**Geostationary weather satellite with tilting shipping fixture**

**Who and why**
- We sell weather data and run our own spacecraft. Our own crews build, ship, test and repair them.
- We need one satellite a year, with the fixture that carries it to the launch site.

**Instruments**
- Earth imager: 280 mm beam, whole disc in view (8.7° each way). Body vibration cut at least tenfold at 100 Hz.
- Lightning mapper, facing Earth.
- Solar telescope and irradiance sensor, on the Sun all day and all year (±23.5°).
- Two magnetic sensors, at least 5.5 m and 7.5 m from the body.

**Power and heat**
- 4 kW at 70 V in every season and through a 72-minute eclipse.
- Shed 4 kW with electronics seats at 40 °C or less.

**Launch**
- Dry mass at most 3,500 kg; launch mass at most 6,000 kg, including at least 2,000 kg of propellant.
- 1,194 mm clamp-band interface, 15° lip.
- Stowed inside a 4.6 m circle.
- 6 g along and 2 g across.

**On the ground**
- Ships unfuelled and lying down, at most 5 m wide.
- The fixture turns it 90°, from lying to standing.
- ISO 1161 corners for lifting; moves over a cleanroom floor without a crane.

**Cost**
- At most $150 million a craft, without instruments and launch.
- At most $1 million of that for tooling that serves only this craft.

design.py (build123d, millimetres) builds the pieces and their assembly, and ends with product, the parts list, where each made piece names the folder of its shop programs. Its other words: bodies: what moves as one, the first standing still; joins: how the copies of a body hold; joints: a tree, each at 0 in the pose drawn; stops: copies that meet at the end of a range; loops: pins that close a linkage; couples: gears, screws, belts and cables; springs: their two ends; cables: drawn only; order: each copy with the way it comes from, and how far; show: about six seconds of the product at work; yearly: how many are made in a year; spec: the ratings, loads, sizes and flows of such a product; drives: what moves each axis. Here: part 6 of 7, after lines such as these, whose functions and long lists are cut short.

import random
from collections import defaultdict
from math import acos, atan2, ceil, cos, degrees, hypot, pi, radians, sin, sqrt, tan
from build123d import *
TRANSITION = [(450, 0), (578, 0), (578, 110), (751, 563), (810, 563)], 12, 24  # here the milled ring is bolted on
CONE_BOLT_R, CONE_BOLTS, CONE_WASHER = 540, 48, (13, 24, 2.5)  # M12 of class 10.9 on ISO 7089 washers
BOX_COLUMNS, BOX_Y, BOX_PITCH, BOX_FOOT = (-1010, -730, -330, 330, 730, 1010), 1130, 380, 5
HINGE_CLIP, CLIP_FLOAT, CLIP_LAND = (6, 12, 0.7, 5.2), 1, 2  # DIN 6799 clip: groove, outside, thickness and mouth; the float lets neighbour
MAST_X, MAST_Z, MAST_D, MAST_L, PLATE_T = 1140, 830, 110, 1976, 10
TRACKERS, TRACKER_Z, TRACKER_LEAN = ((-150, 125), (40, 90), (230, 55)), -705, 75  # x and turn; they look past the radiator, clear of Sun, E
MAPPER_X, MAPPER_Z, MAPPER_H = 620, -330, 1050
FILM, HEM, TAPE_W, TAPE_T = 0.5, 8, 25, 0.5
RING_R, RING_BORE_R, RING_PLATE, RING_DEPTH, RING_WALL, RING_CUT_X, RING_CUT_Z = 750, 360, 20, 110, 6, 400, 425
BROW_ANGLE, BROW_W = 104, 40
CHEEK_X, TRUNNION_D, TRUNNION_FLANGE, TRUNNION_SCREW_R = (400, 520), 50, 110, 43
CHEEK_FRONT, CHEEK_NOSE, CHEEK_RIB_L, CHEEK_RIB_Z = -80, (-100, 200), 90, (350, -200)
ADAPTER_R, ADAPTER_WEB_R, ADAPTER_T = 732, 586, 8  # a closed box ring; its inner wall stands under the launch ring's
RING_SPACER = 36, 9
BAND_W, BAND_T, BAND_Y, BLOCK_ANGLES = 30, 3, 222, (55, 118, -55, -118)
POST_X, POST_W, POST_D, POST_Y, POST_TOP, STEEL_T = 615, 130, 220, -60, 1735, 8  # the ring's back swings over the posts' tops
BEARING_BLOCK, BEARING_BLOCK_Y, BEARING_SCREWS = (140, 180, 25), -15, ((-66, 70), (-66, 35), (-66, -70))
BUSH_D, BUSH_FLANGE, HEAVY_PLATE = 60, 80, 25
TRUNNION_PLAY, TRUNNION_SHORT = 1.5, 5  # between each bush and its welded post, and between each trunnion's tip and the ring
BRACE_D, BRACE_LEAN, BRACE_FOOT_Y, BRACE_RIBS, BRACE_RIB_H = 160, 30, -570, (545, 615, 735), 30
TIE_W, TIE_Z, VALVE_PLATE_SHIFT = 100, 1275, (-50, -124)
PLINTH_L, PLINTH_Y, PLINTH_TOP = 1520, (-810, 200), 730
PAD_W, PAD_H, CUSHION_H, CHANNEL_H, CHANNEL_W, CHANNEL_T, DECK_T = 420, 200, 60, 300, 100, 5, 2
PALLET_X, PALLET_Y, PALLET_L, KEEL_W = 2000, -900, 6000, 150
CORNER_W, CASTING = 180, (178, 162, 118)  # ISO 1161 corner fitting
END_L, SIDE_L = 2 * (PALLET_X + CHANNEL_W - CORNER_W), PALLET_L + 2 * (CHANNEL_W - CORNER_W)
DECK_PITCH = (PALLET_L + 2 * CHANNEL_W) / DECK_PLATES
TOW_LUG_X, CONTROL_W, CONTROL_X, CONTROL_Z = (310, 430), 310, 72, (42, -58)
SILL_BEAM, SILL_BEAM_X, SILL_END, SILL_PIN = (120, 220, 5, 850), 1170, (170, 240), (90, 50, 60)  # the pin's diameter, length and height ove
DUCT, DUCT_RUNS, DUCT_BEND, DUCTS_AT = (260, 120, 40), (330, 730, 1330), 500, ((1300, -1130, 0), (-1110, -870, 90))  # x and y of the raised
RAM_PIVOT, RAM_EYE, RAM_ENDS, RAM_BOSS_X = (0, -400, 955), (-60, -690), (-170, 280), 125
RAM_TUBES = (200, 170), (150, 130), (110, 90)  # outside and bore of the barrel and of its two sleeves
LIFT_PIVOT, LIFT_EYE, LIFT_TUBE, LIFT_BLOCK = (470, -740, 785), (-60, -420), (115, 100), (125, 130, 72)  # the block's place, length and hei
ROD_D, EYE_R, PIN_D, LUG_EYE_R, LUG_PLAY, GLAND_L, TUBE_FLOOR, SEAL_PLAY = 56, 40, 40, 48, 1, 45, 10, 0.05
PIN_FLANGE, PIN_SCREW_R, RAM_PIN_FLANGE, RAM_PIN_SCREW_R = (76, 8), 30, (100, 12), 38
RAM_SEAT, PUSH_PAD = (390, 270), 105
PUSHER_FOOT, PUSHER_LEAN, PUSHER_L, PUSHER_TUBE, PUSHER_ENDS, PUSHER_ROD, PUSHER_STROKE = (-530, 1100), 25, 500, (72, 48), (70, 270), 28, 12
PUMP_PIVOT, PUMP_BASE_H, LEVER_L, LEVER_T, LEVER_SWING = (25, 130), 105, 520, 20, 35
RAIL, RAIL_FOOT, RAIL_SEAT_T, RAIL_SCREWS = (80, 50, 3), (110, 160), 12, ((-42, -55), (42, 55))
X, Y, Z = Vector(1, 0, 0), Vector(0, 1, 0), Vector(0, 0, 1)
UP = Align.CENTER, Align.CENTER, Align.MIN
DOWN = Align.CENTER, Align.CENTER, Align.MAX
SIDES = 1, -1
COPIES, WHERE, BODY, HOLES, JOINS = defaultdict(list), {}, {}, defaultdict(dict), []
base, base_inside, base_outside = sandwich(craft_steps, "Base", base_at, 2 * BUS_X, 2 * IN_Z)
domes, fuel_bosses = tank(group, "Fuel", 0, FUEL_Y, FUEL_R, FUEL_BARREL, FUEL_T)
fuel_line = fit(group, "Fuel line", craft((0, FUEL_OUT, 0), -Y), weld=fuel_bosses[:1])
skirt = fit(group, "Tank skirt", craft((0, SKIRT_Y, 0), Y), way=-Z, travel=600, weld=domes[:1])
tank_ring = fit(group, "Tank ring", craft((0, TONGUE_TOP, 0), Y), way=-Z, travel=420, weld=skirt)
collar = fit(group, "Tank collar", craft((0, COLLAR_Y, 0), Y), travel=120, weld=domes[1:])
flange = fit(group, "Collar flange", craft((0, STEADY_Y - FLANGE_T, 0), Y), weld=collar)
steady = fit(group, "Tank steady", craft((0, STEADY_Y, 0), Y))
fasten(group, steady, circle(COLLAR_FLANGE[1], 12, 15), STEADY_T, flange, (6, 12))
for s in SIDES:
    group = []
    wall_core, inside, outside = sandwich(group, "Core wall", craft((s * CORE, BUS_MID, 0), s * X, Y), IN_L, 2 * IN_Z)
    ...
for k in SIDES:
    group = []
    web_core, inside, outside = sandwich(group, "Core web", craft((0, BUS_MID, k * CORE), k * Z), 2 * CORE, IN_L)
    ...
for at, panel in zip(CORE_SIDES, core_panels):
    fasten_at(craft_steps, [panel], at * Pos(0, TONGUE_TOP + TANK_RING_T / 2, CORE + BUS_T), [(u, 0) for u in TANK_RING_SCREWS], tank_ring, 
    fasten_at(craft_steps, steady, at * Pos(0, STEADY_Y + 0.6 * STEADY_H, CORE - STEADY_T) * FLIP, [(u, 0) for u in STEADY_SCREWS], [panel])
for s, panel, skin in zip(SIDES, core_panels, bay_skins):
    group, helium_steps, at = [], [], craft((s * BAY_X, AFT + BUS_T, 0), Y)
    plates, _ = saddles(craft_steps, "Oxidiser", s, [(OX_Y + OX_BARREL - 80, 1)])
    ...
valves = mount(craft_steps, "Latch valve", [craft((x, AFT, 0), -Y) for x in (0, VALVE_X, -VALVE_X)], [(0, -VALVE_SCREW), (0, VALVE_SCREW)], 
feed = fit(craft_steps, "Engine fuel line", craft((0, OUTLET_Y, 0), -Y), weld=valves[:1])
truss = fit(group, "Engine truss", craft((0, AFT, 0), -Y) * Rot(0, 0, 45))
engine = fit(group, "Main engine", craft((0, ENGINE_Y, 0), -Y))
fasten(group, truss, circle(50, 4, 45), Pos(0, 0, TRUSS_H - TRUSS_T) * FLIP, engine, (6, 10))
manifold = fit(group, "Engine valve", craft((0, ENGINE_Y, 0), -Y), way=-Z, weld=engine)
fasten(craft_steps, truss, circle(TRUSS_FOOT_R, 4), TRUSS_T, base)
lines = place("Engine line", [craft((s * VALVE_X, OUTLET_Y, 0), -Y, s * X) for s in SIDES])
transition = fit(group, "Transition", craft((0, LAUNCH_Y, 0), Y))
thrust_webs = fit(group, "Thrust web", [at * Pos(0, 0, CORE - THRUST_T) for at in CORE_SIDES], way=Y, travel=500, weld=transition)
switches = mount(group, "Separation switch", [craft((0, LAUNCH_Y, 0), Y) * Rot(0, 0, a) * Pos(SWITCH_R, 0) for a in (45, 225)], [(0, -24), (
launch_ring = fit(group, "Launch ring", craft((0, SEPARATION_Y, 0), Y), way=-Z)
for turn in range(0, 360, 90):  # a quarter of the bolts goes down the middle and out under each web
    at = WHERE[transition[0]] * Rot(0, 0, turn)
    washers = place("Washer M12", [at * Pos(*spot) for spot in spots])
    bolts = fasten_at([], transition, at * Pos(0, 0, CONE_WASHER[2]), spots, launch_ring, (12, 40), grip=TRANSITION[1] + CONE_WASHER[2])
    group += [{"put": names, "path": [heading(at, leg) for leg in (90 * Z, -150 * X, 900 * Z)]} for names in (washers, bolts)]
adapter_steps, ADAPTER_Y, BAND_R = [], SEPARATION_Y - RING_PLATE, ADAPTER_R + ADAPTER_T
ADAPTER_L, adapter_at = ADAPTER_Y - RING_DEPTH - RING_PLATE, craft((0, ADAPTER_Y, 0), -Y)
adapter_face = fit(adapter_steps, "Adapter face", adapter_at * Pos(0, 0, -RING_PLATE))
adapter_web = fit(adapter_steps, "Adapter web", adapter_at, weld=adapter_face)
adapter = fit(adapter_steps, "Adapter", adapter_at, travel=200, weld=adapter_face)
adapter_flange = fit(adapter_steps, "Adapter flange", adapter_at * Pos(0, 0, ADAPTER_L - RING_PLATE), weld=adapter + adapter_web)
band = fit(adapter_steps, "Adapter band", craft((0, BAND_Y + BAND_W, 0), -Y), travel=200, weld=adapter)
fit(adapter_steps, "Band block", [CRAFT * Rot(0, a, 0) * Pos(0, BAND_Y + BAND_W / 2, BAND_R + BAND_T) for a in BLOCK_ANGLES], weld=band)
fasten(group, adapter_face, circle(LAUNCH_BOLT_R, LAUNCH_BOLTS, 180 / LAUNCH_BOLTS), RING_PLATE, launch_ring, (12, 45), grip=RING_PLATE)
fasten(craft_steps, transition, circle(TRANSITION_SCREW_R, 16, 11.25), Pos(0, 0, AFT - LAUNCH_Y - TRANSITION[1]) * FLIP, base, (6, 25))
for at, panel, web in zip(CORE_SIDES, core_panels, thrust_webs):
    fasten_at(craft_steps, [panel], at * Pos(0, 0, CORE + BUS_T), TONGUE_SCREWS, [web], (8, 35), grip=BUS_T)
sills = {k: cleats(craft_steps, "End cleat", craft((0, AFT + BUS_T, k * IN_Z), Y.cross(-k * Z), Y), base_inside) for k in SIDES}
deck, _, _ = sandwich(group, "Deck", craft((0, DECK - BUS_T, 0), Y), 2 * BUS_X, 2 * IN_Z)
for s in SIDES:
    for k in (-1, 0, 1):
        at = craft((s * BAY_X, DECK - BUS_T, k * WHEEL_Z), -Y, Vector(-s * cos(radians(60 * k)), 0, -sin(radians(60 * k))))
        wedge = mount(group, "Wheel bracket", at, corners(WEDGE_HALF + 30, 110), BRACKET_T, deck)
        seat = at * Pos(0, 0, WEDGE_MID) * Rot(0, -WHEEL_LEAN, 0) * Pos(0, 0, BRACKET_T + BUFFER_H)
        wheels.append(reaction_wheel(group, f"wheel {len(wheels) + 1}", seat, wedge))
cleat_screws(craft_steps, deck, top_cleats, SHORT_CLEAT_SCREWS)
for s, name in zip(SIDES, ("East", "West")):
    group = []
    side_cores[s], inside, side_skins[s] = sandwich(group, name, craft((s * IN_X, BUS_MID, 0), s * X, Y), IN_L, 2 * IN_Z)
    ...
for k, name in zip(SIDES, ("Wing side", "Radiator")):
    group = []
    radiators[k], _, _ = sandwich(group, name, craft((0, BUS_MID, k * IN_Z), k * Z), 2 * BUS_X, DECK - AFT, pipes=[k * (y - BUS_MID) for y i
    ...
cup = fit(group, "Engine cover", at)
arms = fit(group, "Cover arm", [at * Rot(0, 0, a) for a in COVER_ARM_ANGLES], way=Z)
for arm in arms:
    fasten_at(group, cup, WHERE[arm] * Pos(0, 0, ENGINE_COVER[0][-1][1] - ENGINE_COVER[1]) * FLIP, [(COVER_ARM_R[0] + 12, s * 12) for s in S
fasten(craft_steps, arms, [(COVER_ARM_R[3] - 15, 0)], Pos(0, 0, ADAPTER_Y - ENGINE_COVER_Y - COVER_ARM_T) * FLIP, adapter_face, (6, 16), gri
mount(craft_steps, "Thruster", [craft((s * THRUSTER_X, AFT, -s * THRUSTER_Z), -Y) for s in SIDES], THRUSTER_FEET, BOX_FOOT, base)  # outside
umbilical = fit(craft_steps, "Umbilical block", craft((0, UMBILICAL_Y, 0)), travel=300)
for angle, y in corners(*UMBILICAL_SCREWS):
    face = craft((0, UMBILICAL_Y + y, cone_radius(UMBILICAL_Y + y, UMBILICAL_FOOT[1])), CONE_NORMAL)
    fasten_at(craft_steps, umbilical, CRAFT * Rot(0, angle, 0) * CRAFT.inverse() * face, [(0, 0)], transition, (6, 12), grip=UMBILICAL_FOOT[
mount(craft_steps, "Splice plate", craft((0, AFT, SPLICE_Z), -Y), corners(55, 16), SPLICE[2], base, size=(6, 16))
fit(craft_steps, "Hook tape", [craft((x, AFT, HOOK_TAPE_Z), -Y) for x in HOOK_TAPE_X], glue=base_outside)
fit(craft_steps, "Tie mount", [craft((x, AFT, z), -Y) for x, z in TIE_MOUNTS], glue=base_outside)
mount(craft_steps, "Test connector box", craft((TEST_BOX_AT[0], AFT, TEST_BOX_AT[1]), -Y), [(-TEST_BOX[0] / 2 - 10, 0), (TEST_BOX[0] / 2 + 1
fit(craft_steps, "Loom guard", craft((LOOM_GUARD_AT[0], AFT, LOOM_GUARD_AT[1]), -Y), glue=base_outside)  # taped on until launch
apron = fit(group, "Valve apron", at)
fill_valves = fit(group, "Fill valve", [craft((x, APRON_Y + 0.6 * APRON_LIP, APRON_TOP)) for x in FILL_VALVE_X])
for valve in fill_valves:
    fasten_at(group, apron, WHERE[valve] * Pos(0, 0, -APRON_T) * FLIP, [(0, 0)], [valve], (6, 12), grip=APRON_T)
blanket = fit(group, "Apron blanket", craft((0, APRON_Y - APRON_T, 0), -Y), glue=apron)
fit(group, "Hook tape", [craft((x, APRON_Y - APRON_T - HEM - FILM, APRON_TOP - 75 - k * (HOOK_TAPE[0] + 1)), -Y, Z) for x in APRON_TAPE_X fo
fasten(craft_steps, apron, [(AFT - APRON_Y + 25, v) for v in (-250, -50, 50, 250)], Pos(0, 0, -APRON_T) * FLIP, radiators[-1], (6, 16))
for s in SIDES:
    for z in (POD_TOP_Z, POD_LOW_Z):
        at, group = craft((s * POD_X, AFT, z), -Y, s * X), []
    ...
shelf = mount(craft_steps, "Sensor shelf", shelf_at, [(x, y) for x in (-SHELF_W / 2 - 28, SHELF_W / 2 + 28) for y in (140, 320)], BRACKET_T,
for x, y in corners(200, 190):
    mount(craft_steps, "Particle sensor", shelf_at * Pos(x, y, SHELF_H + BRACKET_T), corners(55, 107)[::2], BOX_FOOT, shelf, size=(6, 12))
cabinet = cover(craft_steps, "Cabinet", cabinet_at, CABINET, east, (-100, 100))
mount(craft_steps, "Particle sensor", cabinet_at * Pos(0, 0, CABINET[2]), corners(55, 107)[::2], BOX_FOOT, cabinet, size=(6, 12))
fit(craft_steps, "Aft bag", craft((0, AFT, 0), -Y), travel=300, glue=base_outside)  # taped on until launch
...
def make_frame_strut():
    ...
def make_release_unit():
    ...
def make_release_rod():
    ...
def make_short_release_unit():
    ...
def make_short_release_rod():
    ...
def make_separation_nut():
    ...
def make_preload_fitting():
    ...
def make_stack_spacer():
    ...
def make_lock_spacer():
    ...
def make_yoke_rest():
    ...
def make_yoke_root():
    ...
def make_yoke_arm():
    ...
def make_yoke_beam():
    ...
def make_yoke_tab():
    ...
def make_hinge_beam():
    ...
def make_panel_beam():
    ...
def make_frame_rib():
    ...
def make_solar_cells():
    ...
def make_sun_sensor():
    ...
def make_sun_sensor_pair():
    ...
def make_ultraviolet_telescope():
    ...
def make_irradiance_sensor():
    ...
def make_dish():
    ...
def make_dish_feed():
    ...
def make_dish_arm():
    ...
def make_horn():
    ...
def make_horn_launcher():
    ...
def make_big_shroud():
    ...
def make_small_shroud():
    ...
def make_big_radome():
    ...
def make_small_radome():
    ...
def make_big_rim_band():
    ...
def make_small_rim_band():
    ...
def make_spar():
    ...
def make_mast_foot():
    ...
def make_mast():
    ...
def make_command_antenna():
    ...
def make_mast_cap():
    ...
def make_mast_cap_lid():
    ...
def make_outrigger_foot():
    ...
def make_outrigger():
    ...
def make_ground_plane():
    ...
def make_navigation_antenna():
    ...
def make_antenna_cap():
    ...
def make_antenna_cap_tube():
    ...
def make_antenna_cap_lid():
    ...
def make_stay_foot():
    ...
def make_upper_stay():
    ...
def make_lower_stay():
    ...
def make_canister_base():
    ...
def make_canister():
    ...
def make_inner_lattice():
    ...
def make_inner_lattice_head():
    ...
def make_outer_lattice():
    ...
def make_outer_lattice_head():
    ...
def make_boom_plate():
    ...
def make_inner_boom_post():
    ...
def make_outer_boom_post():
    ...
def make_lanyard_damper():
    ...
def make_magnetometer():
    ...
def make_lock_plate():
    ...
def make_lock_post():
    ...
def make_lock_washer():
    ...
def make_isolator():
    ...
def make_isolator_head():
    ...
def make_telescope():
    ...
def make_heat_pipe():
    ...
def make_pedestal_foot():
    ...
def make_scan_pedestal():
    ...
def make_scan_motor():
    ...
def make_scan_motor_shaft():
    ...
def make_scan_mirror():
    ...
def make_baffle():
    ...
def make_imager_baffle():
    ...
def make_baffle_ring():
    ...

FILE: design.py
def make_lightning_mapper():
    with BuildPart() as piece:
        block(450, 430, 0, 8)
        block(380, 380, 0, 420)
        block(300, 70, 200, 400, at=(0, 220))
        block(600, 12, 120, 1420, at=(0, 256))  # its own radiator
        revolve(outline([(0, 420), (130, 420), (130, 800), (165, 900), (165, MAPPER_H), (100, MAPPER_H), (100, MAPPER_H - 30), (0, MAPPER_H - 30)]), Axis.Z)
        screw_holes("Lightning mapper")
    return piece.part


def make_star_tracker():
    with BuildPart() as piece:
        block(100, 144, 0, BOX_FOOT)
        block(100, 100, 0, 110)
        with Locations(Location((0, 0, 70), (0, TRACKER_LEAN, 0))):
            Cylinder(40, 110, align=UP)
            with Locations((0, 0, 110)):
                Cone(40, 70, 170, align=UP)
            with Locations((0, 0, 120)):
                Cone(30, 68, 160, align=UP, mode=Mode.SUBTRACT)
        screw_holes("Star tracker")
    return piece.part


# ======================================================================== Fixture and pallet
def make_adapter():
    return rolled(ADAPTER_R, ADAPTER_T, ADAPTER_L)


def make_adapter_web():
    return rolled(ADAPTER_WEB_R, ADAPTER_T, ADAPTER_L - RING_PLATE)


def make_adapter_face():
    return disc("Adapter face", BAND_R, RING_PLATE, 2 * TRANSITION[0][0][0])


def make_adapter_flange():
    return disc("Adapter flange", ADAPTER_R - 0.2, RING_PLATE, 2 * ADAPTER_WEB_R - 12)


def make_adapter_band():
    return rolled(BAND_R, BAND_T, BAND_W)


def make_band_block():
    return plate("Band block", 70, 110, RING_PLATE, 3)


def make_ring_back():
    return disc("Ring back", RING_R, RING_PLATE, 2 * RING_BORE_R)


def make_ring_front():
    with BuildPart() as piece:
        with BuildSketch():
            Circle(RING_R)
            Circle(RING_BORE_R, mode=Mode.SUBTRACT)
            with Locations(*[(s * (RING_CUT_X + RING_R), RING_CUT_Z - RING_R) for s in SIDES]):
                Rectangle(2 * RING_R, 2 * RING_R, mode=Mode.SUBTRACT)
        extrude(amount=RING_PLATE)
        screw_holes("Ring front")
    return piece.part


def make_ring_rim():
    return rolled(RING_R - RING_WALL, RING_WALL, RING_DEPTH - RING_PLATE - BROW_W)


def make_ring_brow():
    return rolled(RING_R - RING_WALL, RING_WALL, BROW_W, BROW_ANGLE)


def make_ring_throat():
    return rolled(RING_BORE_R, RING_WALL, RING_DEPTH - RING_PLATE)


def make_ring_spacer():
    return round_tube(*RING_SPACER, RING_DEPTH - RING_PLATE)


def make_ring_cheek():
    with BuildPart() as piece:
        with BuildSketch():
            Polygon((RING_DEPTH, -CHEEK_TOP), (RING_DEPTH, CHEEK_TOP), (10, CHEEK_TOP), *[(CHEEK_FRONT, z) for z in CHEEK_NOSE[::-1]], (20, -CHEEK_TOP), align=None)
            Circle(BUSH_D / 2, mode=Mode.SUBTRACT)
        extrude(amount=RING_PLATE)
    return piece.part


def make_cheek_rib():
    return plate("Cheek rib", CHEEK_GAP, CHEEK_RIB_L, RING_PLATE, 3)


def make_ring_window():
    return disc("Ring window", RING_BORE_R + 20, FILM)


def make_shock_recorder():
    with BuildPart() as piece:
        block(190, 166, 0, 6)
        block(115, 120, 0, 36)
        block(80, 84, 34, 36, Mode.SUBTRACT)
        screw_holes("Shock recorder")
    return piece.part


def make_trunnion():
    return turned("Trunnion", [(TRUNNION_D - 0.1, CHEEK_X[0] + TRUNNION_SHORT - POST_X - POST_W / 2 - BEARING_BLOCK[2], 0), (TRUNNION_FLANGE, 0, RING_PLATE)], edge=2)


def make_trunnion_bush():
    return turned("Trunnion bush", [(BUSH_D - 0.15, -RING_PLATE, 0), (BUSH_FLANGE, 0, BUSH_FLANGE_T)], [(TRUNNION_D, -RING_PLATE, BUSH_FLANGE_T)], 1)


def make_bearing_block():
    with BuildPart() as piece:
        with BuildSketch():
            with Locations((BEARING_BLOCK_Y, 0)):
                RectangleRounded(*BEARING_BLOCK[:2], 8)
            Circle(TRUNNION_D / 2, mode=Mode.SUBTRACT)
        extrude(amount=BEARING_BLOCK[2])
        screw_holes("Bearing block")
    return piece.part


def eye_lug(name):
    """Two straight flanks rise from the foot and run into the eye."""
    r, bore, height, (left, right), t = LUGS[name]
    feet = Vector(right, -height), Vector(left, -height)
    tops = [foot.normalized().rotate(Axis.Z, s * degrees(acos(r / foot.length))) * r for s, foot in zip(SIDES, feet)]
    with BuildPart() as piece:
        with BuildSketch():
            with BuildLine():
                Polyline(tops[1], feet[1], feet[0], tops[0])
                ThreePointArc(tops[0], (tops[0] + tops[1]).normalized() * r, tops[1])
            make_face()
            if bore:
                Circle(bore / 2, mode=Mode.SUBTRACT)
        extrude(amount=t, dir=Z)
        screw_holes(name)
    return piece.part


def make_lid_lug():
    return eye_lug("Lid lug")


def make_ram_cheek():
    return eye_lug("Ram cheek")


def make_cylinder_lug():
    return eye_lug("Cylinder lug")


def make_ram_lug():
    return eye_lug("Ram lug")


def make_ring_lug():
    return eye_lug("Ring lug")


def make_cylinder_pin():
    return turned("Cylinder pin", [(PIN_D - 0.25, -EYE_GAP - 2 * RING_PLATE - 2, 0), (PIN_FLANGE[0], 0, PIN_FLANGE[1])], edge=1)


def make_ram_pin():
    return turned("Ram pin", [(TRUNNION_D - 0.25, -2 * HEAVY_PLATE - LUG_PLAY, 0), (RAM_PIN_FLANGE[0], 0, RAM_PIN_FLANGE[1])], edge=1)


def make_post():
    return box_tube("Post", POST_W, POST_D, STEEL_T, POST_TOP - STEEL_T - PLINTH_TOP)


def make_post_cap():
    return plate("Post cap", POST_W, POST_D, STEEL_T, 4)


def make_brace():
    return box_tube("Brace", BRACE_D, POST_W, STEEL_T, BRACE_L, BRACE_LEAN, BRACE_LEAN - 90)


def make_brace_rib():
    with BuildPart() as piece:
        with BuildSketch():
            Polygon((-POST_W / 2, 0), (POST_W / 2, 0), (POST_W / 2, BRACE_RIB_H), (-POST_W / 2, STEEL_T), align=None)
        extrude(amount=STEEL_T)
    return piece.part


def make_tie_beam():
    return box_tube("Tie beam", TIE_W, TIE_W, CHANNEL_T, 2 * INSIDE_POSTS)


def make_valve_plate():
    return plate("Valve plate", 420, 260, PLATE_T)


def make_pusher_lug():
    with BuildPart() as piece:
        with BuildSketch() as face:
            Polygon((-45, -45), (120, -90), (210, 60), (-45, 45), align=None)
            fillet(face.vertices(), 30)
        extrude(amount=RING_PLATE)
        screw_holes("Pusher lug")
    return piece.part


def make_plinth():
    return bent("Plinth", hat(PLINTH_Y[1] - PLINTH_Y[0], PLINTH_TOP - PALLET_TOP, STEEL_T, 0)[1:-1], STEEL_T, PLINTH_L)


def make_plinth_end():
    return hood_end("Plinth end", PLINTH_Y[1] - PLINTH_Y[0], PLINTH_TOP - PALLET_TOP, STEEL_T)


def make_ram_seat():
    return plate("Ram seat", *RAM_SEAT, RING_PLATE, 15)


def make_keel():
    return box_tube("Keel", KEEL_W, CHANNEL_H, CHANNEL_T, PALLET_L)


def make_corner_post():
    return box_tube("Corner post", CORNER_W, CORNER_W, STEEL_T, CHANNEL_H - CASTING[2])


def make_corner_fitting():
    width, length, height = CASTING
    with BuildPart() as piece:
        block(width, length, 0, height)
        fillet(piece.edges().filter_by(Axis.Z), 8)
        block(width - 40, length - 40, 28, height - 12, Mode.SUBTRACT)
        for plane in (Plane.XZ, Plane.YZ):
            with BuildSketch(plane):
                with Locations((0, 66)):
                    SlotOverall(73, 51, rotation=90)
            extrude(amount=width, both=True, mode=Mode.SUBTRACT)
        with BuildSketch():
            SlotOverall(124, 64)
        extrude(amount=28, mode=Mode.SUBTRACT)
    return piece.part


def make_sill_beam():
    return box_tube("Sill beam", *SILL_BEAM)


def make_sill_end():
    return plate("Sill end", *SILL_END, PLATE_T, 20)


def make_sill_pin():
    return turned("Sill pin", [(SILL_PIN[0], 0, SILL_PIN[1])], edge=3)


def make_control_plate():
    return plate("Control plate", CONTROL_W, CHANNEL_H - 2 * CHANNEL_T, STEEL_T, 3)


def air_port():
    with BuildPart() as piece:
        revolve(outline([(0, -14), (8, -14), (8, 0), (19, 0), (19, 24), (12, 24), (12, 6), (0, 6)]), Axis.Z)
    return piece.part


def make_blue_air_port():
    return air_port()


def make_red_air_port():
    return air_port()


def make_air_valve():
    with BuildPart() as piece:
        round_bar(8, -14, 0)
        round_bar(14, 0, 24)
        block(60, 12, 24, 32, at=(-16, 0))  # handle
    return piece.part


def make_air_duct():
    (width, height, corner), (raised, down, length) = DUCT, DUCT_RUNS
    low, high = height / 2, height / 2 + LUGS["Lid lug"][2] + EYE_R
    with BuildPart() as piece:
        with BuildLine() as centre:
            FilletPolyline((0, 0, high), (0, raised, high), (0, down, low), (0, length, low), radius=DUCT_BEND)
        with BuildSketch(Plane((0, 0, high), x_dir=X, z_dir=Y)):
            RectangleRounded(width, height, corner)
        sweep(path=centre.wire())
        fillet([edge for end in piece.faces().filter_by(Axis.Y) for edge in end.edges()], corner / 2)  # its two caps
    return piece.part


def rail_tube(name):
    return box_tube(name, *RAIL, *RAILS[name])


def make_inner_rail():
    return rail_tube("Inner rail")


def make_outer_rail():
    return rail_tube("Outer rail")


def make_cross_arm():
    return rail_tube("Cross arm")


def make_rail_prop():
    return rail_tube("Rail prop")


def make_rear_rail():
    return rail_tube("Rear rail")


def make_rail_leg():
    return rail_tube("Rail leg")


def make_left_rail():
    return rail_tube("Left rail")


def make_left_prop():
    return rail_tube("Left prop")


def make_side_rail():
    return rail_tube("Side rail")


def make_end_rail():
    return rail_tube("End rail")


def make_rail_eye():
    return plate("Rail eye", RAIL[0], RAIL[0], RING_PLATE, 4, bore=36)


def make_rail_foot():
    return plate("Rail foot", *RAIL_FOOT, PLATE_T)


def make_rail_seat():
    return plate("Rail seat", *RAIL_FOOT, RAIL_SEAT_T)


def make_end_channel():
    return channel("End channel", END_L)


def make_side_channel():
    return channel("Side channel", SIDE_L)


def make_channel_rib():
    return plate("Channel rib", CHANNEL_H - 2 * CHANNEL_T - 0.4, CHANNEL_W - CHANNEL_T, STEEL_T, 10)


def make_tow_lug():
    with BuildPart() as piece:
        with BuildSketch() as face:
            Polygon((0, -130), (140, -130), (140, -20), (50, 130), (0, 130), align=None)
            fillet(face.vertices().group_by(Axis.X)[-1], 45)
            with Locations((90, -75)):
                Circle(18, mode=Mode.SUBTRACT)
        extrude(amount=RING_PLATE)
    return piece.part


def make_pallet_deck():
    return plate("Pallet deck", 2 * (PALLET_X + CHANNEL_W), DECK_PITCH - 1, DECK_T, 3)


def make_air_pad():
    with BuildPart() as piece:
        block(PAD_W + 30, PAD_W + 30, CUSHION_H, CUSHION_H + 20)
        block(PAD_W, PAD_W, CUSHION_H, PAD_H)
    return piece.part


def make_air_cushion():
    with BuildPart() as piece:
        round_bar(PAD_W / 2 - 10, 0, CUSHION_H)
        fillet(piece.edges(), CUSHION_H / 3)
    return piece.part


def make_hoist_ring():
    with BuildPart() as piece:
        round_bar(32, 0, 40)
        with BuildSketch(Plane.XY.offset(12)):
            with Locations((0, -55)):
                SlotOverall(190, 96, rotation=90)
                SlotOverall(150, 56, rotation=90, mode=Mode.SUBTRACT)
        extrude(amount=20)
        screw_holes("Hoist ring")
    return piece.part

def make_hydraulic_valve():
    with BuildPart() as piece:
        block(150, 60, 0, 40)
        round_bar(14, 40, 70)
        block(14, 70, 70, 80, at=(0, -20))
        screw_holes("Hydraulic valve")
    return piece.part


def pressure_tube(tube, inner, z0, z1, floor_t=TUBE_FLOOR):
    """Shut at z0, with a gland at z1 for the member inside; oil ways and seals are left out"""
    outside, bore = tube
    round_bar(outside / 2, z0, z1)
    round_bar(bore / 2, z0 + floor_t, z1 - GLAND_L, Mode.SUBTRACT)
    round_bar(inner / 2 + SEAL_PLAY, z1 - GLAND_L, z1, Mode.SUBTRACT)


def piston(bore, z0, z1, stroke):
    """From the floor of its tube, at z0; at full stroke it meets the gland of the tube's mouth, at z1."""
    round_bar(bore / 2 - SEAL_PLAY, z0, z1 - GLAND_L - stroke)


def eye(z):
    with Locations(Plane((0, 0, z), z_dir=X)):
        Cylinder(EYE_R, ROD_D)
        Cylinder(PIN_D / 2, ROD_D + 2, mode=Mode.SUBTRACT)


def ram_level(k):
    """Floor and mouth of the barrel (0) and of each sleeve."""
    return RAM_ENDS[0] + HEAVY_PLATE + k * TUBE_FLOOR, RAM_ENDS[1] + 4 * k


def make_ram_barrel():
    (outside, _), (rear, mouth) = RAM_TUBES[0], RAM_ENDS
    with BuildPart() as piece:
        with Locations(Plane((0, 0, 0), z_dir=X)):
            Cylinder(EYE_R + 5, 2 * RAM_BOSS_X)
        pressure_tube(RAM_TUBES[0], RAM_TUBES[1][0], rear, mouth, HEAVY_PLATE)
        fillet(piece.edges().group_by(Axis.Z)[0], 35)
        round_bar(outside / 4, rear - 15, rear)  # the plug of its rear cap
        fillet(piece.edges().group_by(Axis.Z)[0], 12)
        with Locations(*[Plane((s * RAM_BOSS_X, 0, 0), z_dir=s * X) for s in SIDES]):
            Cylinder(TRUNNION_D / 2, HEAVY_PLATE + 2, align=DOWN, mode=Mode.SUBTRACT)
    return piece.part


def ram_sleeve(k):
    with BuildPart() as piece:
        piston(RAM_TUBES[k - 1][1], *ram_level(k - 1), RAM_STROKE)
        pressure_tube(RAM_TUBES[k], (*RAM_TUBES, [ROD_D])[k + 1][0], ram_level(k - 1)[0], ram_level(k)[1])
    return piece.part


def make_ram_outer_sleeve():
    return ram_sleeve(1)


def make_ram_inner_sleeve():
    return ram_sleeve(2)


def eye_rod(bore, z0, z1, stroke, shut):
    with BuildPart() as piece:
        piston(bore, z0, z1, stroke)
        round_bar(ROD_D / 2 - SEAL_PLAY, z0, shut - PIN_D / 2 - 5)
        eye(shut)
    return piece.part


def make_ram_rod():
    return eye_rod(RAM_TUBES[2][1], *ram_level(2), RAM_STROKE, RAM_SHUT)


def make_lift_barrel():
    (z, length, height), neck = LIFT_BLOCK, LUG_EYE_R + 2
    with BuildPart() as piece:
        block(ROD_D, ROD_D, 0, neck)
        eye(0)
        block(60, height, z - length / 2, z + length / 2, at=(0, -height / 2))  # load-holding valves
        pressure_tube(LIFT_TUBE, ROD_D, neck, LIFT_SHUT - neck)
        screw_holes("Lift barrel")
    return piece.part


def make_lift_rod():
    neck = LUG_EYE_R + 2
    return eye_rod(LIFT_TUBE[1], neck + TUBE_FLOOR, LIFT_SHUT - neck, LIFT_STROKE, LIFT_SHUT)


def make_pusher():
    with BuildPart() as piece:
        with Locations(Plane((22, 0, 0), z_dir=X)):
            Cylinder(32, 60, align=DOWN)
        round_bar(20, 0, PUSHER_ENDS[0])
        pressure_tube(PUSHER_TUBE, PUSHER_ROD, *PUSHER_ENDS)
        screw_holes("Pusher")
    return piece.part


def make_pusher_rod():
    start, heel = PUSHER_ENDS[0] + TUBE_FLOOR, PUSHER_ENDS[1] + 30
    with BuildPart() as piece:
        piston(PUSHER_TUBE[1], start, PUSHER_ENDS[1], PUSHER_STROKE)
        round_bar(PUSHER_ROD / 2, start, heel)
        with BuildSketch(Plane.YZ) as shoe:
            Polygon((-30, heel), (30, heel), (55, heel + 50), (55, PUSHER_L), (-55, PUSHER_L), (-55, heel + 50), align=None)
            fillet(shoe.vertices().group_by(Axis.Y)[-1], 25)
        extrude(amount=22, both=True)
    return piece.part


def make_hand_pump():
    x, z = PUMP_PIVOT
    with BuildPart() as piece:
        block(410, 100, 0, 8, at=(200, 20))
        block(110, 90, 0, PUMP_BASE_H, at=(50, 0))
        with Locations(Plane((100, 0, 50), z_dir=X)):
            Cylinder(44, 330, align=UP)  # reservoir
        fillet(piece.edges().group_by(Axis.X)[-1], 15)
        round_bar(8, PUMP_BASE_H, z - LEVER_T / 2, at=(x + 45, 0))  # plunger
        for s in SIDES:
            block(40, 12, PUMP_BASE_H, z + 18, at=(x, s * 19))
        with Locations(Plane((x, 0, z), z_dir=Y)):
            Cylinder(6, 50)
        screw_holes("Hand pump")
    return piece.part


def make_pump_lever():
    (x, z), swing = PUMP_PIVOT, radians(LEVER_SWING)
    heel = (z - PUMP_BASE_H - LEVER_T / 2 * cos(swing)) / sin(swing)  # it meets the base at the top of the stroke
    with BuildPart() as piece:
        block(heel + 100, 25, z - LEVER_T / 2, z + LEVER_T / 2, at=(x + (100 - heel) / 2, 0))
        with Locations(Plane((x + 95, 0, z), z_dir=X)):
            Cylinder(14, LEVER_L - 95, align=UP)
        with Locations(Plane((x, 0, z), z_dir=Y)):
            Cylinder(6.05, 30, mode=Mode.SUBTRACT)
    return piece.part


def make_gauge_block():
    with BuildPart() as piece:
        block(350, 60, 0, 8)
        block(290, 60, 0, 70)
        for x in (-95, 0, 95):
            round_bar(10, 70, 215, at=(x, 0))
            with Locations(Plane((x, 0, 240), z_dir=Y)):
                Cylinder(36, 34)
        screw_holes("Gauge block")
    return piece.part


def make_line_gauge():
    with BuildPart() as piece:
        block(124, 40, 0, 8)
        block(70, 40, 0, 24)
        round_bar(38, 24, 50)
        round_bar(33, 47, 50, Mode.SUBTRACT)
        screw_holes("Line gauge")
    return piece.part


# ======================================================================== Fasteners
def make_set_screw_m4x10():
    with BuildPart() as screw:
        round_bar(2, -10, 0)
        with BuildSketch():
            RegularPolygon(1, 6, major_radius=False)
        extrude(amount=-2.5, mode=Mode.SUBTRACT)
    return screw.part


def make_washer_m12():
    bore, d, t = CONE_WASHER
    return disc("Washer M12", d / 2, t, bore)


def make_hinge_clip():
    groove, d, t, mouth = HINGE_CLIP
    with BuildPart() as clip:
        with BuildSketch():
            Circle(d / 2)
            Circle(groove / 2, mode=Mode.SUBTRACT)
            Rectangle(d, mouth, align=(Align.MIN, Align.CENTER), mode=Mode.SUBTRACT)
        extrude(amount=t)
    return clip.part


def make_nut_m16():
    with BuildPart() as nut:
        with BuildSketch():
            RegularPolygon(12, 6, major_radius=False)
            Circle(8, mode=Mode.SUBTRACT)
        extrude(amount=14.8)
    return nut.part


def make_screw_m3x8():
    return socket_screw(3, 8)


def make_screw_m3x16():
    return socket_screw(3, 16)


def make_screw_m4x6():
    return socket_screw(4, 6)


def make_screw_m4x8():
    return socket_screw(4, 8)


def make_screw_m4x10():
    return socket_screw(4, 10)


def make_screw_m4x12():
    return socket_screw(4, 12)


def make_screw_m4x16():
    return socket_screw(4, 16)


def make_screw_m4x25():
    return socket_screw(4, 25)


def make_screw_m4x30():
    return socket_screw(4, 30)


def make_screw_m4x60():
    return socket_screw(4, 60)


def make_screw_m6x10():
    return socket_screw(6, 10)


def make_screw_m6x12():
    return socket_screw(6, 12)


def make_screw_m6x14():
    return socket_screw(6, 14)


def make_screw_m6x16():
    return socket_screw(6, 16)


def make_screw_m6x20():
    return socket_screw(6, 20)


def make_screw_m6x25():
    return socket_screw(6, 25)


def make_screw_m6x35():
    return socket_screw(6, 35)


def make_screw_m6x40():
    return socket_screw(6, 40)


def make_screw_m6x50():
    return socket_screw(6, 50)


def make_screw_m6x70():
    return socket_screw(6, 70)


def make_screw_m6x90():
    return socket_screw(6, 90)


def make_screw_m6x120():
    return socket_screw(6, 120)


def make_screw_m8x35():
    return socket_screw(8, 35)


def make_screw_m8x45():
    return socket_screw(8, 45)


def make_screw_m12x40():
    return socket_screw(12, 40)


def make_screw_m12x45():
    return socket_screw(12, 45)


def make_screw_m16x60():
    return socket_screw(16, 60)


def make_screw_m16x80():
    return socket_screw(16, 80)


def make_screw_m16x130():
    return socket_screw(16, 130)


def make_screw_m16x150():
    return socket_screw(16, 150)

def copies(name, piece):
    return [at * piece for at in COPIES[name]]


if __name__ == "__main__":
    assembly = Compound(children=[
        *copies("Base skin", make_base_skin()),  # Base skin
        *copies("Base core", make_base_core()),  # Base core
        *copies("Fuel dome", make_fuel_dome()),  # Fuel dome
        *copies("Propellant trap", make_propellant_trap()),  # Propellant trap
        *copies("Fuel barrel", make_fuel_barrel()),  # Fuel barrel
        *copies("Fuel vane", make_fuel_vane()),  # Fuel vane
        *copies("Tank boss", make_tank_boss()),  # Tank boss
        *copies("Fuel line", make_fuel_line()),  # Fuel line
        *copies("Tank skirt", make_tank_skirt()),  # Tank skirt
        *copies("Tank ring", make_tank_ring()),  # Tank ring
        *copies("Tank collar", make_tank_collar()),  # Tank collar
        *copies("Collar flange", make_collar_flange()),  # Collar flange
        *copies("Tank steady", make_tank_steady()),  # Tank steady
        *copies("Screw M6x12", make_screw_m6x12()),  # Screw M6x12
        *copies("Core wall skin", make_core_wall_skin()),  # Core wall skin
        *copies("Core wall core", make_core_wall_core()),  # Core wall core
        *copies("Long cleat", make_long_cleat()),  # Long cleat
        *copies("Foot cleat", make_foot_cleat()),  # Foot cleat
        *copies("Screw M6x35", make_screw_m6x35()),  # Screw M6x35
        *copies("Core web skin", make_core_web_skin()),  # Core web skin
        *copies("Core web core", make_core_web_core()),  # Core web core
        *copies("End cleat", make_end_cleat()),  # End cleat
        *copies("Screw M8x45", make_screw_m8x45()),  # Screw M8x45
        *copies("Screw M6x20", make_screw_m6x20()),  # Screw M6x20
        *copies("Oxidiser saddle", make_oxidiser_saddle()),  # Oxidiser saddle
        *copies("Oxidiser liner", make_oxidiser_liner()),  # Oxidiser liner
        *copies("Oxidiser dome", make_oxidiser_dome()),  # Oxidiser dome
        *copies("Oxidiser barrel", make_oxidiser_barrel()),  # Oxidiser barrel
        *copies("Oxidiser vane", make_oxidiser_vane()),  # Oxidiser vane
        *copies("Oxidiser line", make_oxidiser_line()),  # Oxidiser line
        *copies("Oxidiser skirt", make_oxidiser_skirt()),  # Oxidiser skirt
        *copies("Oxidiser foot", make_oxidiser_foot()),  # Oxidiser foot
        *copies("Helium line", make_helium_line()),  # Helium line
        *copies("Regulator", make_regulator()),  # Regulator
        *copies("Helium tank", make_helium_tank()),  # Helium tank
        *copies("Helium saddle", make_helium_saddle()),  # Helium saddle
        *copies("Helium liner", make_helium_liner()),  # Helium liner
        *copies("Short cleat", make_short_cleat()),  # Short cleat
        *copies("Latch valve", make_latch_valve()),  # Latch valve
        *copies("Screw M6x70", make_screw_m6x70()),  # Screw M6x70
        *copies("Engine fuel line", make_engine_fuel_line()),  # Engine fuel line
        *copies("Engine truss", make_engine_truss()),  # Engine truss
        *copies("Main engine", make_main_engine()),  # Main engine
        *copies("Screw M6x10", make_screw_m6x10()),  # Screw M6x10
        *copies("Engine valve", make_engine_valve()),  # Engine valve
        *copies("Engine line", make_engine_line()),  # Engine line
        *copies("Transition", make_transition()),  # Transition
        *copies("Thrust web", make_thrust_web()),  # Thrust web
        *copies("Separation switch", make_separation_switch()),  # Separation switch
        *copies("Screw M4x10", make_screw_m4x10()),  # Screw M4x10
        *copies("Launch ring", make_launch_ring()),  # Launch ring
        *copies("Washer M12", make_washer_m12()),  # Washer M12
        *copies("Screw M12x40", make_screw_m12x40()),  # Screw M12x40
        *copies("Screw M8x35", make_screw_m8x35()),  # Screw M8x35
        *copies("Adapter face", make_adapter_face()),  # Adapter face
        *copies("Adapter web", make_adapter_web()),  # Adapter web
        *copies("Adapter", make_adapter()),  # Adapter
        *copies("Adapter flange", make_adapter_flange()),  # Adapter flange
        *copies("Adapter band", make_adapter_band()),  # Adapter band
        *copies("Band block", make_band_block()),  # Band block
        *copies("Screw M12x45", make_screw_m12x45()),  # Screw M12x45
        *copies("Screw M6x25", make_screw_m6x25()),  # Screw M6x25
        *copies("Deck skin", make_deck_skin()),  # Deck skin
        *copies("Deck core", make_deck_core()),  # Deck core
        *copies("Wheel bracket", make_wheel_bracket()),  # Wheel bracket
        *copies("Wheel hub", make_wheel_hub()),  # Wheel hub
        *copies("Wheel bearing outer", make_wheel_bearing_outer()),  # Wheel bearing outer
        *copies("Wheel bearing inner", make_wheel_bearing_inner()),  # Wheel bearing inner
        *copies("Wheel stator", make_wheel_stator()),  # Wheel stator
        *copies("Wheel shaft", make_wheel_shaft()),  # Wheel shaft
        *copies("Wheel magnets", make_wheel_magnets()),  # Wheel magnets
        *copies("Wheel spacer", make_wheel_spacer()),  # Wheel spacer
        *copies("Bearing retainer", make_bearing_retainer()),  # Bearing retainer
        *copies("Wave spring", make_wave_spring()),  # Wave spring
        *copies("Wheel cap", make_wheel_cap()),  # Wheel cap
        *copies("Screw M4x12", make_screw_m4x12()),  # Screw M4x12
        *copies("Wheel base", make_wheel_base()),  # Wheel base
        *copies("Standoff", make_standoff()),  # Standoff
        *copies("Heat pad", make_heat_pad()),  # Heat pad
        *copies("Driver board", make_driver_board()),  # Driver board
        *copies("Screw M3x8", make_screw_m3x8()),  # Screw M3x8
        *copies("Wheel dome", make_wheel_dome()),  # Wheel dome
        *copies("Flywheel", make_flywheel()),  # Flywheel
        *copies("Screw M3x16", make_screw_m3x16()),  # Screw M3x16
        *copies("Wheel cover", make_wheel_cover()),  # Wheel cover
        *copies("Screw M4x6", make_screw_m4x6()),  # Screw M4x6
        *copies("Vent plug", make_vent_plug()),  # Vent plug
        *copies("Wheel buffer", make_wheel_buffer()),  # Wheel buffer
        *copies("East skin", make_east_skin()),  # East skin
        *copies("East core", make_east_core()),  # East core
        *copies("West skin", make_west_skin()),  # West skin
        *copies("West core", make_west_core()),  # West core
        *copies("Wing side skin", make_wing_side_skin()),  # Wing side skin
        *copies("Wing side core", make_wing_side_core()),  # Wing side core
        *copies("Panel heat pipe", make_panel_heat_pipe()),  # Panel heat pipe
        *copies("Drive housing", make_drive_housing()),  # Drive housing
        *copies("Main bearing outer", make_main_bearing_outer()),  # Main bearing outer
        *copies("Main bearing inner", make_main_bearing_inner()),  # Main bearing inner
        *copies("Bearing spacer", make_bearing_spacer()),  # Bearing spacer
        *copies("Drive shaft", make_drive_shaft()),  # Drive shaft
        *copies("Preload ring", make_preload_ring()),  # Preload ring
        *copies("Planetary housing", make_planetary_housing()),  # Planetary housing
        *copies("Planetary output", make_planetary_output()),  # Planetary output
        *copies("Planetary input", make_planetary_input()),  # Planetary input
        *copies("Drive wheel", make_drive_wheel()),  # Drive wheel
        *copies("Screw M6x40", make_screw_m6x40()),  # Screw M6x40
        *copies("Wing table", make_wing_table()),  # Wing table
        *copies("Screw M6x120", make_screw_m6x120()),  # Screw M6x120
        *copies("Gear case", make_gear_case()),  # Gear case
        *copies("Drive motor", make_drive_motor()),  # Drive motor
        *copies("Drive motor shaft", make_drive_motor_shaft()),  # Drive motor shaft
        *copies("Drive pinion", make_drive_pinion()),  # Drive pinion
        *copies("Screw M4x16", make_screw_m4x16()),  # Screw M4x16
        *copies("Slip ring", make_slip_ring()),  # Slip ring
        *copies("Slip ring rotor", make_slip_ring_rotor()),  # Slip ring rotor
        *copies("Power unit", make_power_unit()),  # Power unit
        *copies("Interface unit", make_interface_unit()),  # Interface unit
        *copies("Receiver", make_receiver()),  # Receiver
        *copies("Amplifier", make_amplifier()),  # Amplifier
        *copies("Computer", make_computer()),  # Computer
        *copies("Instrument electronics", make_instrument_electronics()),  # Instrument electronics
        *copies("Drive tray", make_drive_tray()),  # Drive tray
        *copies("Drive cover", make_drive_cover()),  # Drive cover
        *copies("Drive cover end", make_drive_cover_end()),  # Drive cover end
        *copies("Radiator skin", make_radiator_skin()),  # Radiator skin
        *copies("Radiator core", make_radiator_core()),  # Radiator core
        *copies("Arcjet conditioner", make_arcjet_conditioner()),  # Arcjet conditioner
        *copies("Engine cover", make_engine_cover()),  # Engine cover
        *copies("Cover arm", make_cover_arm()),  # Cover arm
        *copies("Screw M4x8", make_screw_m4x8()),  # Screw M4x8
        *copies("Screw M6x16", make_screw_m6x16()),  # Screw M6x16
        *copies("Thruster", make_thruster()),  # Thruster
        *copies("Umbilical block", make_umbilical_block()),  # Umbilical block
        *copies("Splice plate", make_splice_plate()),  # Splice plate
        *copies("Hook tape", make_hook_tape()),  # Hook tape
        *copies("Tie mount", make_tie_mount()),  # Tie mount
        *copies("Test connector box", make_test_connector_box()),  # Test connector box
        *copies("Loom guard", make_loom_guard()),  # Loom guard
        *copies("Valve apron", make_valve_apron()),  # Valve apron
        *copies("Fill valve", make_fill_valve()),  # Fill valve
        *copies("Apron blanket", make_apron_blanket()),  # Apron blanket
        *copies("Pod foot", make_pod_foot()),  # Pod foot
        *copies("Pod tube", make_pod_tube()),  # Pod tube
        *copies("Pod head", make_pod_head()),  # Pod head
        *copies("Thruster guard", make_thruster_guard()),  # Thruster guard
        *copies("Line filter", make_line_filter()),  # Line filter
        *copies("Sensor shelf", make_sensor_shelf()),  # Sensor shelf
        *copies("Particle sensor", make_particle_sensor()),  # Particle sensor
        *copies("Cabinet", make_cabinet()),  # Cabinet
        *copies("Cabinet end", make_cabinet_end()),  # Cabinet end
        *copies("Aft bag", make_aft_bag()),  # Aft bag
        *copies("Side bag", make_side_bag()),  # Side bag
        *copies("Battery", make_battery()),  # Battery
        *copies("Battery cover", make_battery_cover()),  # Battery cover
        *copies("Battery cover end", make_battery_cover_end()),  # Battery cover end
        *copies("Handle", make_handle()),  # Handle
        *copies("Cover frame", make_cover_frame()),  # Cover frame
        *copies("Jet", make_jet()),  # Jet
        *copies("Arcjet", make_arcjet()),  # Arcjet
        *copies("Arcjet cover", make_arcjet_cover()),  # Arcjet cover
        *copies("Arcjet cover end", make_arcjet_cover_end()),  # Arcjet cover end
        *copies("Side blanket", make_side_blanket()),  # Side blanket
        *copies("Canister base", make_canister_base()),  # Canister base
        *copies("Inner boom post", make_inner_boom_post()),  # Inner boom post
        *copies("Canister", make_canister()),  # Canister
        *copies("Lanyard damper", make_lanyard_damper()),  # Lanyard damper
        *copies("Inner lattice", make_inner_lattice()),  # Inner lattice
        *copies("Inner lattice head", make_inner_lattice_head()),  # Inner lattice head
        *copies("Boom plate", make_boom_plate()),  # Boom plate
        *copies("Outer boom post", make_outer_boom_post()),  # Outer boom post
        *copies("Magnetometer", make_magnetometer()),  # Magnetometer
        *copies("Outer lattice", make_outer_lattice()),  # Outer lattice
        *copies("Outer lattice head", make_outer_lattice_head()),  # Outer lattice head
        *copies("Platform skin", make_platform_skin()),  # Platform skin
        *copies("Platform core", make_platform_core()),  # Platform core
        *copies("Low cone", make_low_cone()),  # Low cone
        *copies("Short release unit", make_short_release_unit()),  # Short release unit
        *copies("Short release rod", make_short_release_rod()),  # Short release rod
        *copies("Stack spacer", make_stack_spacer()),  # Stack spacer
        *copies("Lock plate", make_lock_plate()),  # Lock plate
        *copies("Separation nut", make_separation_nut()),  # Separation nut
        *copies("Isolator", make_isolator()),  # Isolator
        *copies("Isolator head", make_isolator_head()),  # Isolator head
        *copies("Lock post", make_lock_post()),  # Lock post
        *copies("Lock washer", make_lock_washer()),  # Lock washer
        *copies("Screw M6x90", make_screw_m6x90()),  # Screw M6x90
        *copies("Telescope", make_telescope()),  # Telescope
        *copies("Pedestal foot", make_pedestal_foot()),  # Pedestal foot
        *copies("Scan pedestal", make_scan_pedestal()),  # Scan pedestal
        *copies("Scan motor", make_scan_motor()),  # Scan motor
        *copies("Scan motor shaft", make_scan_motor_shaft()),  # Scan motor shaft
        *copies("Scan mirror", make_scan_mirror()),  # Scan mirror
        *copies("Heat pipe", make_heat_pipe()),  # Heat pipe
        *copies("Imager hood", make_imager_hood()),  # Imager hood
        *copies("Imager hood end", make_imager_hood_end()),  # Imager hood end
        *copies("Baffle ring", make_baffle_ring()),  # Baffle ring
        *copies("Imager baffle", make_imager_baffle()),  # Imager baffle
        *copies("Lightning mapper", make_lightning_mapper()),  # Lightning mapper
        *copies("Baffle", make_baffle()),  # Baffle
        *copies("Star tracker", make_star_tracker()),  # Star tracker
        *copies("Inertial unit", make_inertial_unit()),  # Inertial unit
        *copies("Mast foot", make_mast_foot()),  # Mast foot
        *copies("Mast", make_mast()),  # Mast
        *copies("Command antenna", make_command_antenna()),  # Command antenna
        *copies("Mast cap", make_mast_cap()),  # Mast cap
        *copies("Mast cap lid", make_mast_cap_lid()),  # Mast cap lid
        *copies("Ground plane", make_ground_plane()),  # Ground plane
        *copies("Outrigger", make_outrigger()),  # Outrigger
        *copies("Outrigger foot", make_outrigger_foot()),  # Outrigger foot
        *copies("Upper stay", make_upper_stay()),  # Upper stay
        *copies("Stay foot", make_stay_foot()),  # Stay foot
        *copies("Lower stay", make_lower_stay()),  # Lower stay
        *copies("Navigation antenna", make_navigation_antenna()),  # Navigation antenna
        *copies("Screw M6x14", make_screw_m6x14()),  # Screw M6x14
        *copies("Antenna cap", make_antenna_cap()),  # Antenna cap
        *copies("Antenna cap tube", make_antenna_cap_tube()),  # Antenna cap tube
        *copies("Antenna cap lid", make_antenna_cap_lid()),  # Antenna cap lid
        *copies("Hold-down cone", make_hold_down_cone()),  # Hold-down cone
        *copies("Release unit", make_release_unit()),  # Release unit
        *copies("Release rod", make_release_rod()),  # Release rod
        *copies("Frame cone", make_frame_cone()),  # Frame cone
        *copies("Stack strut", make_stack_strut()),  # Stack strut
        *copies("Frame strut", make_frame_strut()),  # Frame strut
        *copies("Lock spacer", make_lock_spacer()),  # Lock spacer
        *copies("Yoke rest", make_yoke_rest()),  # Yoke rest
        *copies("Hinge lug", make_hinge_lug()),  # Hinge lug
        *copies("Yoke root", make_yoke_root()),  # Yoke root
        *copies("Yoke arm", make_yoke_arm()),  # Yoke arm
        *copies("Yoke beam", make_yoke_beam()),  # Yoke beam
        *copies("Yoke tab", make_yoke_tab()),  # Yoke tab
        *copies("Hinge motor", make_hinge_motor()),  # Hinge motor
        *copies("Hinge motor shaft", make_hinge_motor_shaft()),  # Hinge motor shaft
        *copies("Screw M4x60", make_screw_m4x60()),  # Screw M4x60
        *copies("Set screw M4x10", make_set_screw_m4x10()),  # Set screw M4x10
        *copies("Hinge beam", make_hinge_beam()),  # Hinge beam
        *copies("Frame rib", make_frame_rib()),  # Frame rib
        *copies("Panel beam", make_panel_beam()),  # Panel beam
        *copies("Sun platform skin", make_sun_platform_skin()),  # Sun platform skin
        *copies("Sun platform core", make_sun_platform_core()),  # Sun platform core
        *copies("Ultraviolet telescope", make_ultraviolet_telescope()),  # Ultraviolet telescope
        *copies("Irradiance sensor", make_irradiance_sensor()),  # Irradiance sensor
        *copies("Reducer housing", make_reducer_housing()),  # Reducer housing
        *copies("Reducer output", make_reducer_output()),  # Reducer output
        *copies("Reducer input", make_reducer_input()),  # Reducer input
        *copies("Motor bracket", make_motor_bracket()),  # Motor bracket
        *copies("Rotor sleeve", make_rotor_sleeve()),  # Rotor sleeve
        *copies("Gimbal magnets", make_gimbal_magnets()),  # Gimbal magnets
        *copies("Motor housing", make_motor_housing()),  # Motor housing
        *copies("Screw M4x25", make_screw_m4x25()),  # Screw M4x25
        *copies("Gimbal stator", make_gimbal_stator()),  # Gimbal stator
        *copies("Resolver stator", make_resolver_stator()),  # Resolver stator
        *copies("Resolver rotor", make_resolver_rotor()),  # Resolver rotor
        *copies("Motor cap", make_motor_cap()),  # Motor cap
        *copies("Encoder head", make_encoder_head()),  # Encoder head
        *copies("Output bracket", make_output_bracket()),  # Output bracket
        *copies("Encoder ring", make_encoder_ring()),  # Encoder ring
        *copies("Gimbal stop", make_gimbal_stop()),  # Gimbal stop
        *copies("Trailer housing", make_trailer_housing()),  # Trailer housing
        *copies("Trailer bearing outer", make_trailer_bearing_outer()),  # Trailer bearing outer
        *copies("Trailer bearing inner", make_trailer_bearing_inner()),  # Trailer bearing inner
        *copies("Trailer pin", make_trailer_pin()),  # Trailer pin
        *copies("Solar panel skin", make_solar_panel_skin()),  # Solar panel skin
        *copies("Solar panel core", make_solar_panel_core()),  # Solar panel core
        *copies("Solar cells", make_solar_cells()),  # Solar cells
        *copies("Panel lug", make_panel_lug()),  # Panel lug
        *copies("Latch hinge", make_latch_hinge()),  # Latch hinge
        *copies("Latch hinge leaf", make_latch_hinge_leaf()),  # Latch hinge leaf
        *copies("Hinge spring", make_hinge_spring()),  # Hinge spring
        *copies("Hinge pin", make_hinge_pin()),  # Hinge pin
        *copies("Hinge clip", make_hinge_clip()),  # Hinge clip
        *copies("Preload fitting", make_preload_fitting()),  # Preload fitting
        *copies("Sun sensor pair", make_sun_sensor_pair()),  # Sun sensor pair
        *copies("Sun sensor", make_sun_sensor()),  # Sun sensor
        *copies("Stack wrap", make_stack_wrap()),  # Stack wrap
        *copies("Corner wrap", make_corner_wrap()),  # Corner wrap
        *copies("Sun bag", make_sun_bag()),  # Sun bag
        *copies("Front skirt", make_front_skirt()),  # Front skirt
        *copies("Side skirt", make_side_skirt()),  # Side skirt
        *copies("Hatch", make_hatch()),  # Hatch
        *copies("Dish arm", make_dish_arm()),  # Dish arm
        *copies("Lock tab", make_lock_tab()),  # Lock tab
        *copies("Dish", make_dish()),  # Dish
        *copies("Dish feed", make_dish_feed()),  # Dish feed
        *copies("Release plate", make_release_plate()),  # Release plate
        *copies("Screw M4x30", make_screw_m4x30()),  # Screw M4x30
        *copies("Antenna wing skin", make_antenna_wing_skin()),  # Antenna wing skin
        *copies("Antenna wing core", make_antenna_wing_core()),  # Antenna wing core
        *copies("Dish shroud", make_dish_shroud()),  # Dish shroud
        *copies("Shroud tape", make_shroud_tape()),  # Shroud tape
        *copies("Horn sleeve", make_horn_sleeve()),  # Horn sleeve
        *copies("Sleeve tape", make_sleeve_tape()),  # Sleeve tape
        *copies("Big shroud", make_big_shroud()),  # Big shroud
        *copies("Horn", make_horn()),  # Horn
        *copies("Horn launcher", make_horn_launcher()),  # Horn launcher
        *copies("Big rim band", make_big_rim_band()),  # Big rim band
        *copies("Big radome", make_big_radome()),  # Big radome
        *copies("Small shroud", make_small_shroud()),  # Small shroud
        *copies("Small rim band", make_small_rim_band()),  # Small rim band
        *copies("Small radome", make_small_radome()),  # Small radome
        *copies("Spar", make_spar()),  # Spar
        *copies("Air cushion", make_air_cushion()),  # Air cushion
        *copies("Air pad", make_air_pad()),  # Air pad
        *copies("Corner fitting", make_corner_fitting()),  # Corner fitting
        *copies("Corner post", make_corner_post()),  # Corner post
        *copies("End channel", make_end_channel()),  # End channel
        *copies("Side channel", make_side_channel()),  # Side channel
        *copies("Keel", make_keel()),  # Keel
        *copies("Channel rib", make_channel_rib()),  # Channel rib
        *copies("Tow lug", make_tow_lug()),  # Tow lug
        *copies("Control plate", make_control_plate()),  # Control plate
        *copies("Sill beam", make_sill_beam()),  # Sill beam
        *copies("Sill end", make_sill_end()),  # Sill end
        *copies("Sill pin", make_sill_pin()),  # Sill pin
        *copies("Pallet deck", make_pallet_deck()),  # Pallet deck
        *copies("Lid lug", make_lid_lug()),  # Lid lug
        *copies("Plinth end", make_plinth_end()),  # Plinth end
        *copies("Plinth", make_plinth()),  # Plinth
        *copies("Ram seat", make_ram_seat()),  # Ram seat
        *copies("Ram cheek", make_ram_cheek()),  # Ram cheek
        *copies("Cylinder lug", make_cylinder_lug()),  # Cylinder lug
        *copies("Post", make_post()),  # Post
        *copies("Post cap", make_post_cap()),  # Post cap
        *copies("Brace", make_brace()),  # Brace
        *copies("Brace rib", make_brace_rib()),  # Brace rib
        *copies("Tie beam", make_tie_beam()),  # Tie beam
        *copies("Valve plate", make_valve_plate()),  # Valve plate
        *copies("Pusher lug", make_pusher_lug()),  # Pusher lug
        *copies("Inner rail", make_inner_rail()),  # Inner rail
        *copies("Rail eye", make_rail_eye()),  # Rail eye
        *copies("Cross arm", make_cross_arm()),  # Cross arm
        *copies("Outer rail", make_outer_rail()),  # Outer rail
        *copies("Rail prop", make_rail_prop()),  # Rail prop
        *copies("Rail foot", make_rail_foot()),  # Rail foot
        *copies("Rail seat", make_rail_seat()),  # Rail seat
        *copies("Rear rail", make_rear_rail()),  # Rear rail
        *copies("Rail leg", make_rail_leg()),  # Rail leg
        *copies("Left rail", make_left_rail()),  # Left rail
        *copies("Left prop", make_left_prop()),  # Left prop
        *copies("End rail", make_end_rail()),  # End rail
        *copies("Side rail", make_side_rail()),  # Side rail
        *copies("Hoist ring", make_hoist_ring()),  # Hoist ring
        *copies("Screw M16x60", make_screw_m16x60()),  # Screw M16x60
        *copies("Nut M16", make_nut_m16()),  # Nut M16
        *copies("Screw M16x80", make_screw_m16x80()),  # Screw M16x80
        *copies("Blue air port", make_blue_air_port()),  # Blue air port
        *copies("Red air port", make_red_air_port()),  # Red air port
        *copies("Air valve", make_air_valve()),  # Air valve
        *copies("Air duct", make_air_duct()),  # Air duct
        *copies("Ram barrel", make_ram_barrel()),  # Ram barrel
        *copies("Ram outer sleeve", make_ram_outer_sleeve()),  # Ram outer sleeve
        *copies("Ram inner sleeve", make_ram_inner_sleeve()),  # Ram inner sleeve
        *copies("Ram rod", make_ram_rod()),  # Ram rod
        *copies("Ram pin", make_ram_pin()),  # Ram pin
        *copies("Lift barrel", make_lift_barrel()),  # Lift barrel
        *copies("Lift rod", make_lift_rod()),  # Lift rod
        *copies("Cylinder pin", make_cylinder_pin()),  # Cylinder pin
        *copies("Line gauge", make_line_gauge()),  # Line gauge
        *copies("Hydraulic valve", make_hydraulic_valve()),  # Hydraulic valve
        *copies("Screw M6x50", make_screw_m6x50()),  # Screw M6x50
        *copies("Pusher", make_pusher()),  # Pusher
        *copies("Pusher rod", make_pusher_rod()),  # Pusher rod
        *copies("Hand pump", make_hand_pump()),  # Hand pump
        *copies("Pump lever", make_pump_lever()),  # Pump lever
        *copies("Gauge block", make_gauge_block()),  # Gauge block
        *copies("Ring back", make_ring_back()),  # Ring back
        *copies("Ring rim", make_ring_rim()),  # Ring rim
        *copies("Ring throat", make_ring_throat()),  # Ring throat
        *copies("Ring brow", make_ring_brow()),  # Ring brow
        *copies("Ring spacer", make_ring_spacer()),  # Ring spacer
        *copies("Ring front", make_ring_front()),  # Ring front
        *copies("Ram lug", make_ram_lug()),  # Ram lug
        *copies("Ring lug", make_ring_lug()),  # Ring lug
        *copies("Ring cheek", make_ring_cheek()),  # Ring cheek
        *copies("Cheek rib", make_cheek_rib()),  # Cheek rib
        *copies("Trunnion bush", make_trunnion_bush()),  # Trunnion bush
        *copies("Screw M16x130", make_screw_m16x130()),  # Screw M16x130
        *copies("Shock recorder", make_shock_recorder()),  # Shock recorder
        *copies("Ring window", make_ring_window()),  # Ring window
        *copies("Bearing block", make_bearing_block()),  # Bearing block
        *copies("Trunnion", make_trunnion()),  # Trunnion
        *copies("Screw M16x150", make_screw_m16x150()),  # Screw M16x150
        *copies("Large grommet", make_large_grommet()),  # Large grommet
        *copies("Small grommet", make_small_grommet()),  # Small grommet
    ])


# ======================================================================== Product
ALLOY, SHEET, TITANIUM, STEEL = "aluminium 6061-T6", "aluminium 5052-H32", "titanium grade 2", "structural steel S355"
HARD_ALLOY, PIN_STEEL, OLIVE = "aluminium 7075-T6", "alloy steel 42CrMo4", "#a89c48 paint"
BLACK, WHITE, BARE, MAUVE, RED = "#17171a paint", "#e4e6e6 paint", "aluminium", "#b3a2aa paint", "#6b1f2b paint"
MADE = {  # material, finish: pieces
    (HARD_ALLOY, BLACK): "Base skin, Deck skin, East skin, West skin, Platform skin, Antenna wing skin",
    (HARD_ALLOY, BARE): "Core wall skin, Core web skin, Solar panel skin, Sun platform skin, Gimbal stop",
    (SHEET, BLACK): "Hatch, Valve apron, Big rim band, Small rim band, Thrust web, Baffle, Imager baffle, Wheel base, Wheel dome, Wheel cover",
    (SHEET, BARE): "Tank steady, Oxidiser saddle, Helium saddle, "
                   "Engine truss, Wheel bracket, Motor bracket, Output bracket, Lock tab, Motor cap, Drive tray, Drive cover, Drive cover end, "
                   "Sensor shelf, Cabinet, Cabinet end, Pedestal foot, Dish, Horn, Canister, Canister base, Boom plate, Lock plate, Lock washer, Adapter band, Release plate, Cover frame",
    (SHEET, "#8b8782 paint"): "Battery cover, Battery cover end, Arcjet cover, Arcjet cover end",
    (SHEET, "#d8d6c4 paint"): "Thruster guard, Loom guard, Pod foot, Pod head",
    (ALLOY, "#d8d6c4 paint"): "Pod tube",
    (SHEET, "#35303c paint"): "Hold-down cone, Frame cone, Low cone, Stack strut, Frame strut",
    (SHEET, "#8f7d85 paint"): "Big shroud, Small shroud, Mast foot",
    (SHEET, RED): "Mast cap lid, Antenna cap, Antenna cap lid",
    (ALLOY, RED): "Mast cap, Antenna cap tube",
    (SHEET, "#85838c paint"): "Engine cover",
    (SHEET, "#8d8a78 paint"): "Cover arm",
    (SHEET, "#b5b544 paint"): "Splice plate",
    (SHEET, "#5c5433 paint"): "Adapter, Adapter web, Adapter face, Adapter flange",
    (SHEET, "#eeeeea paint"): "Imager hood, Imager hood end, Baffle ring",
    (HARD_ALLOY, "#eeeeea paint"): "Wing side skin, Radiator skin",  # white thermal paint, emittance 0.9: the two panels shed 7 kW at 40 C
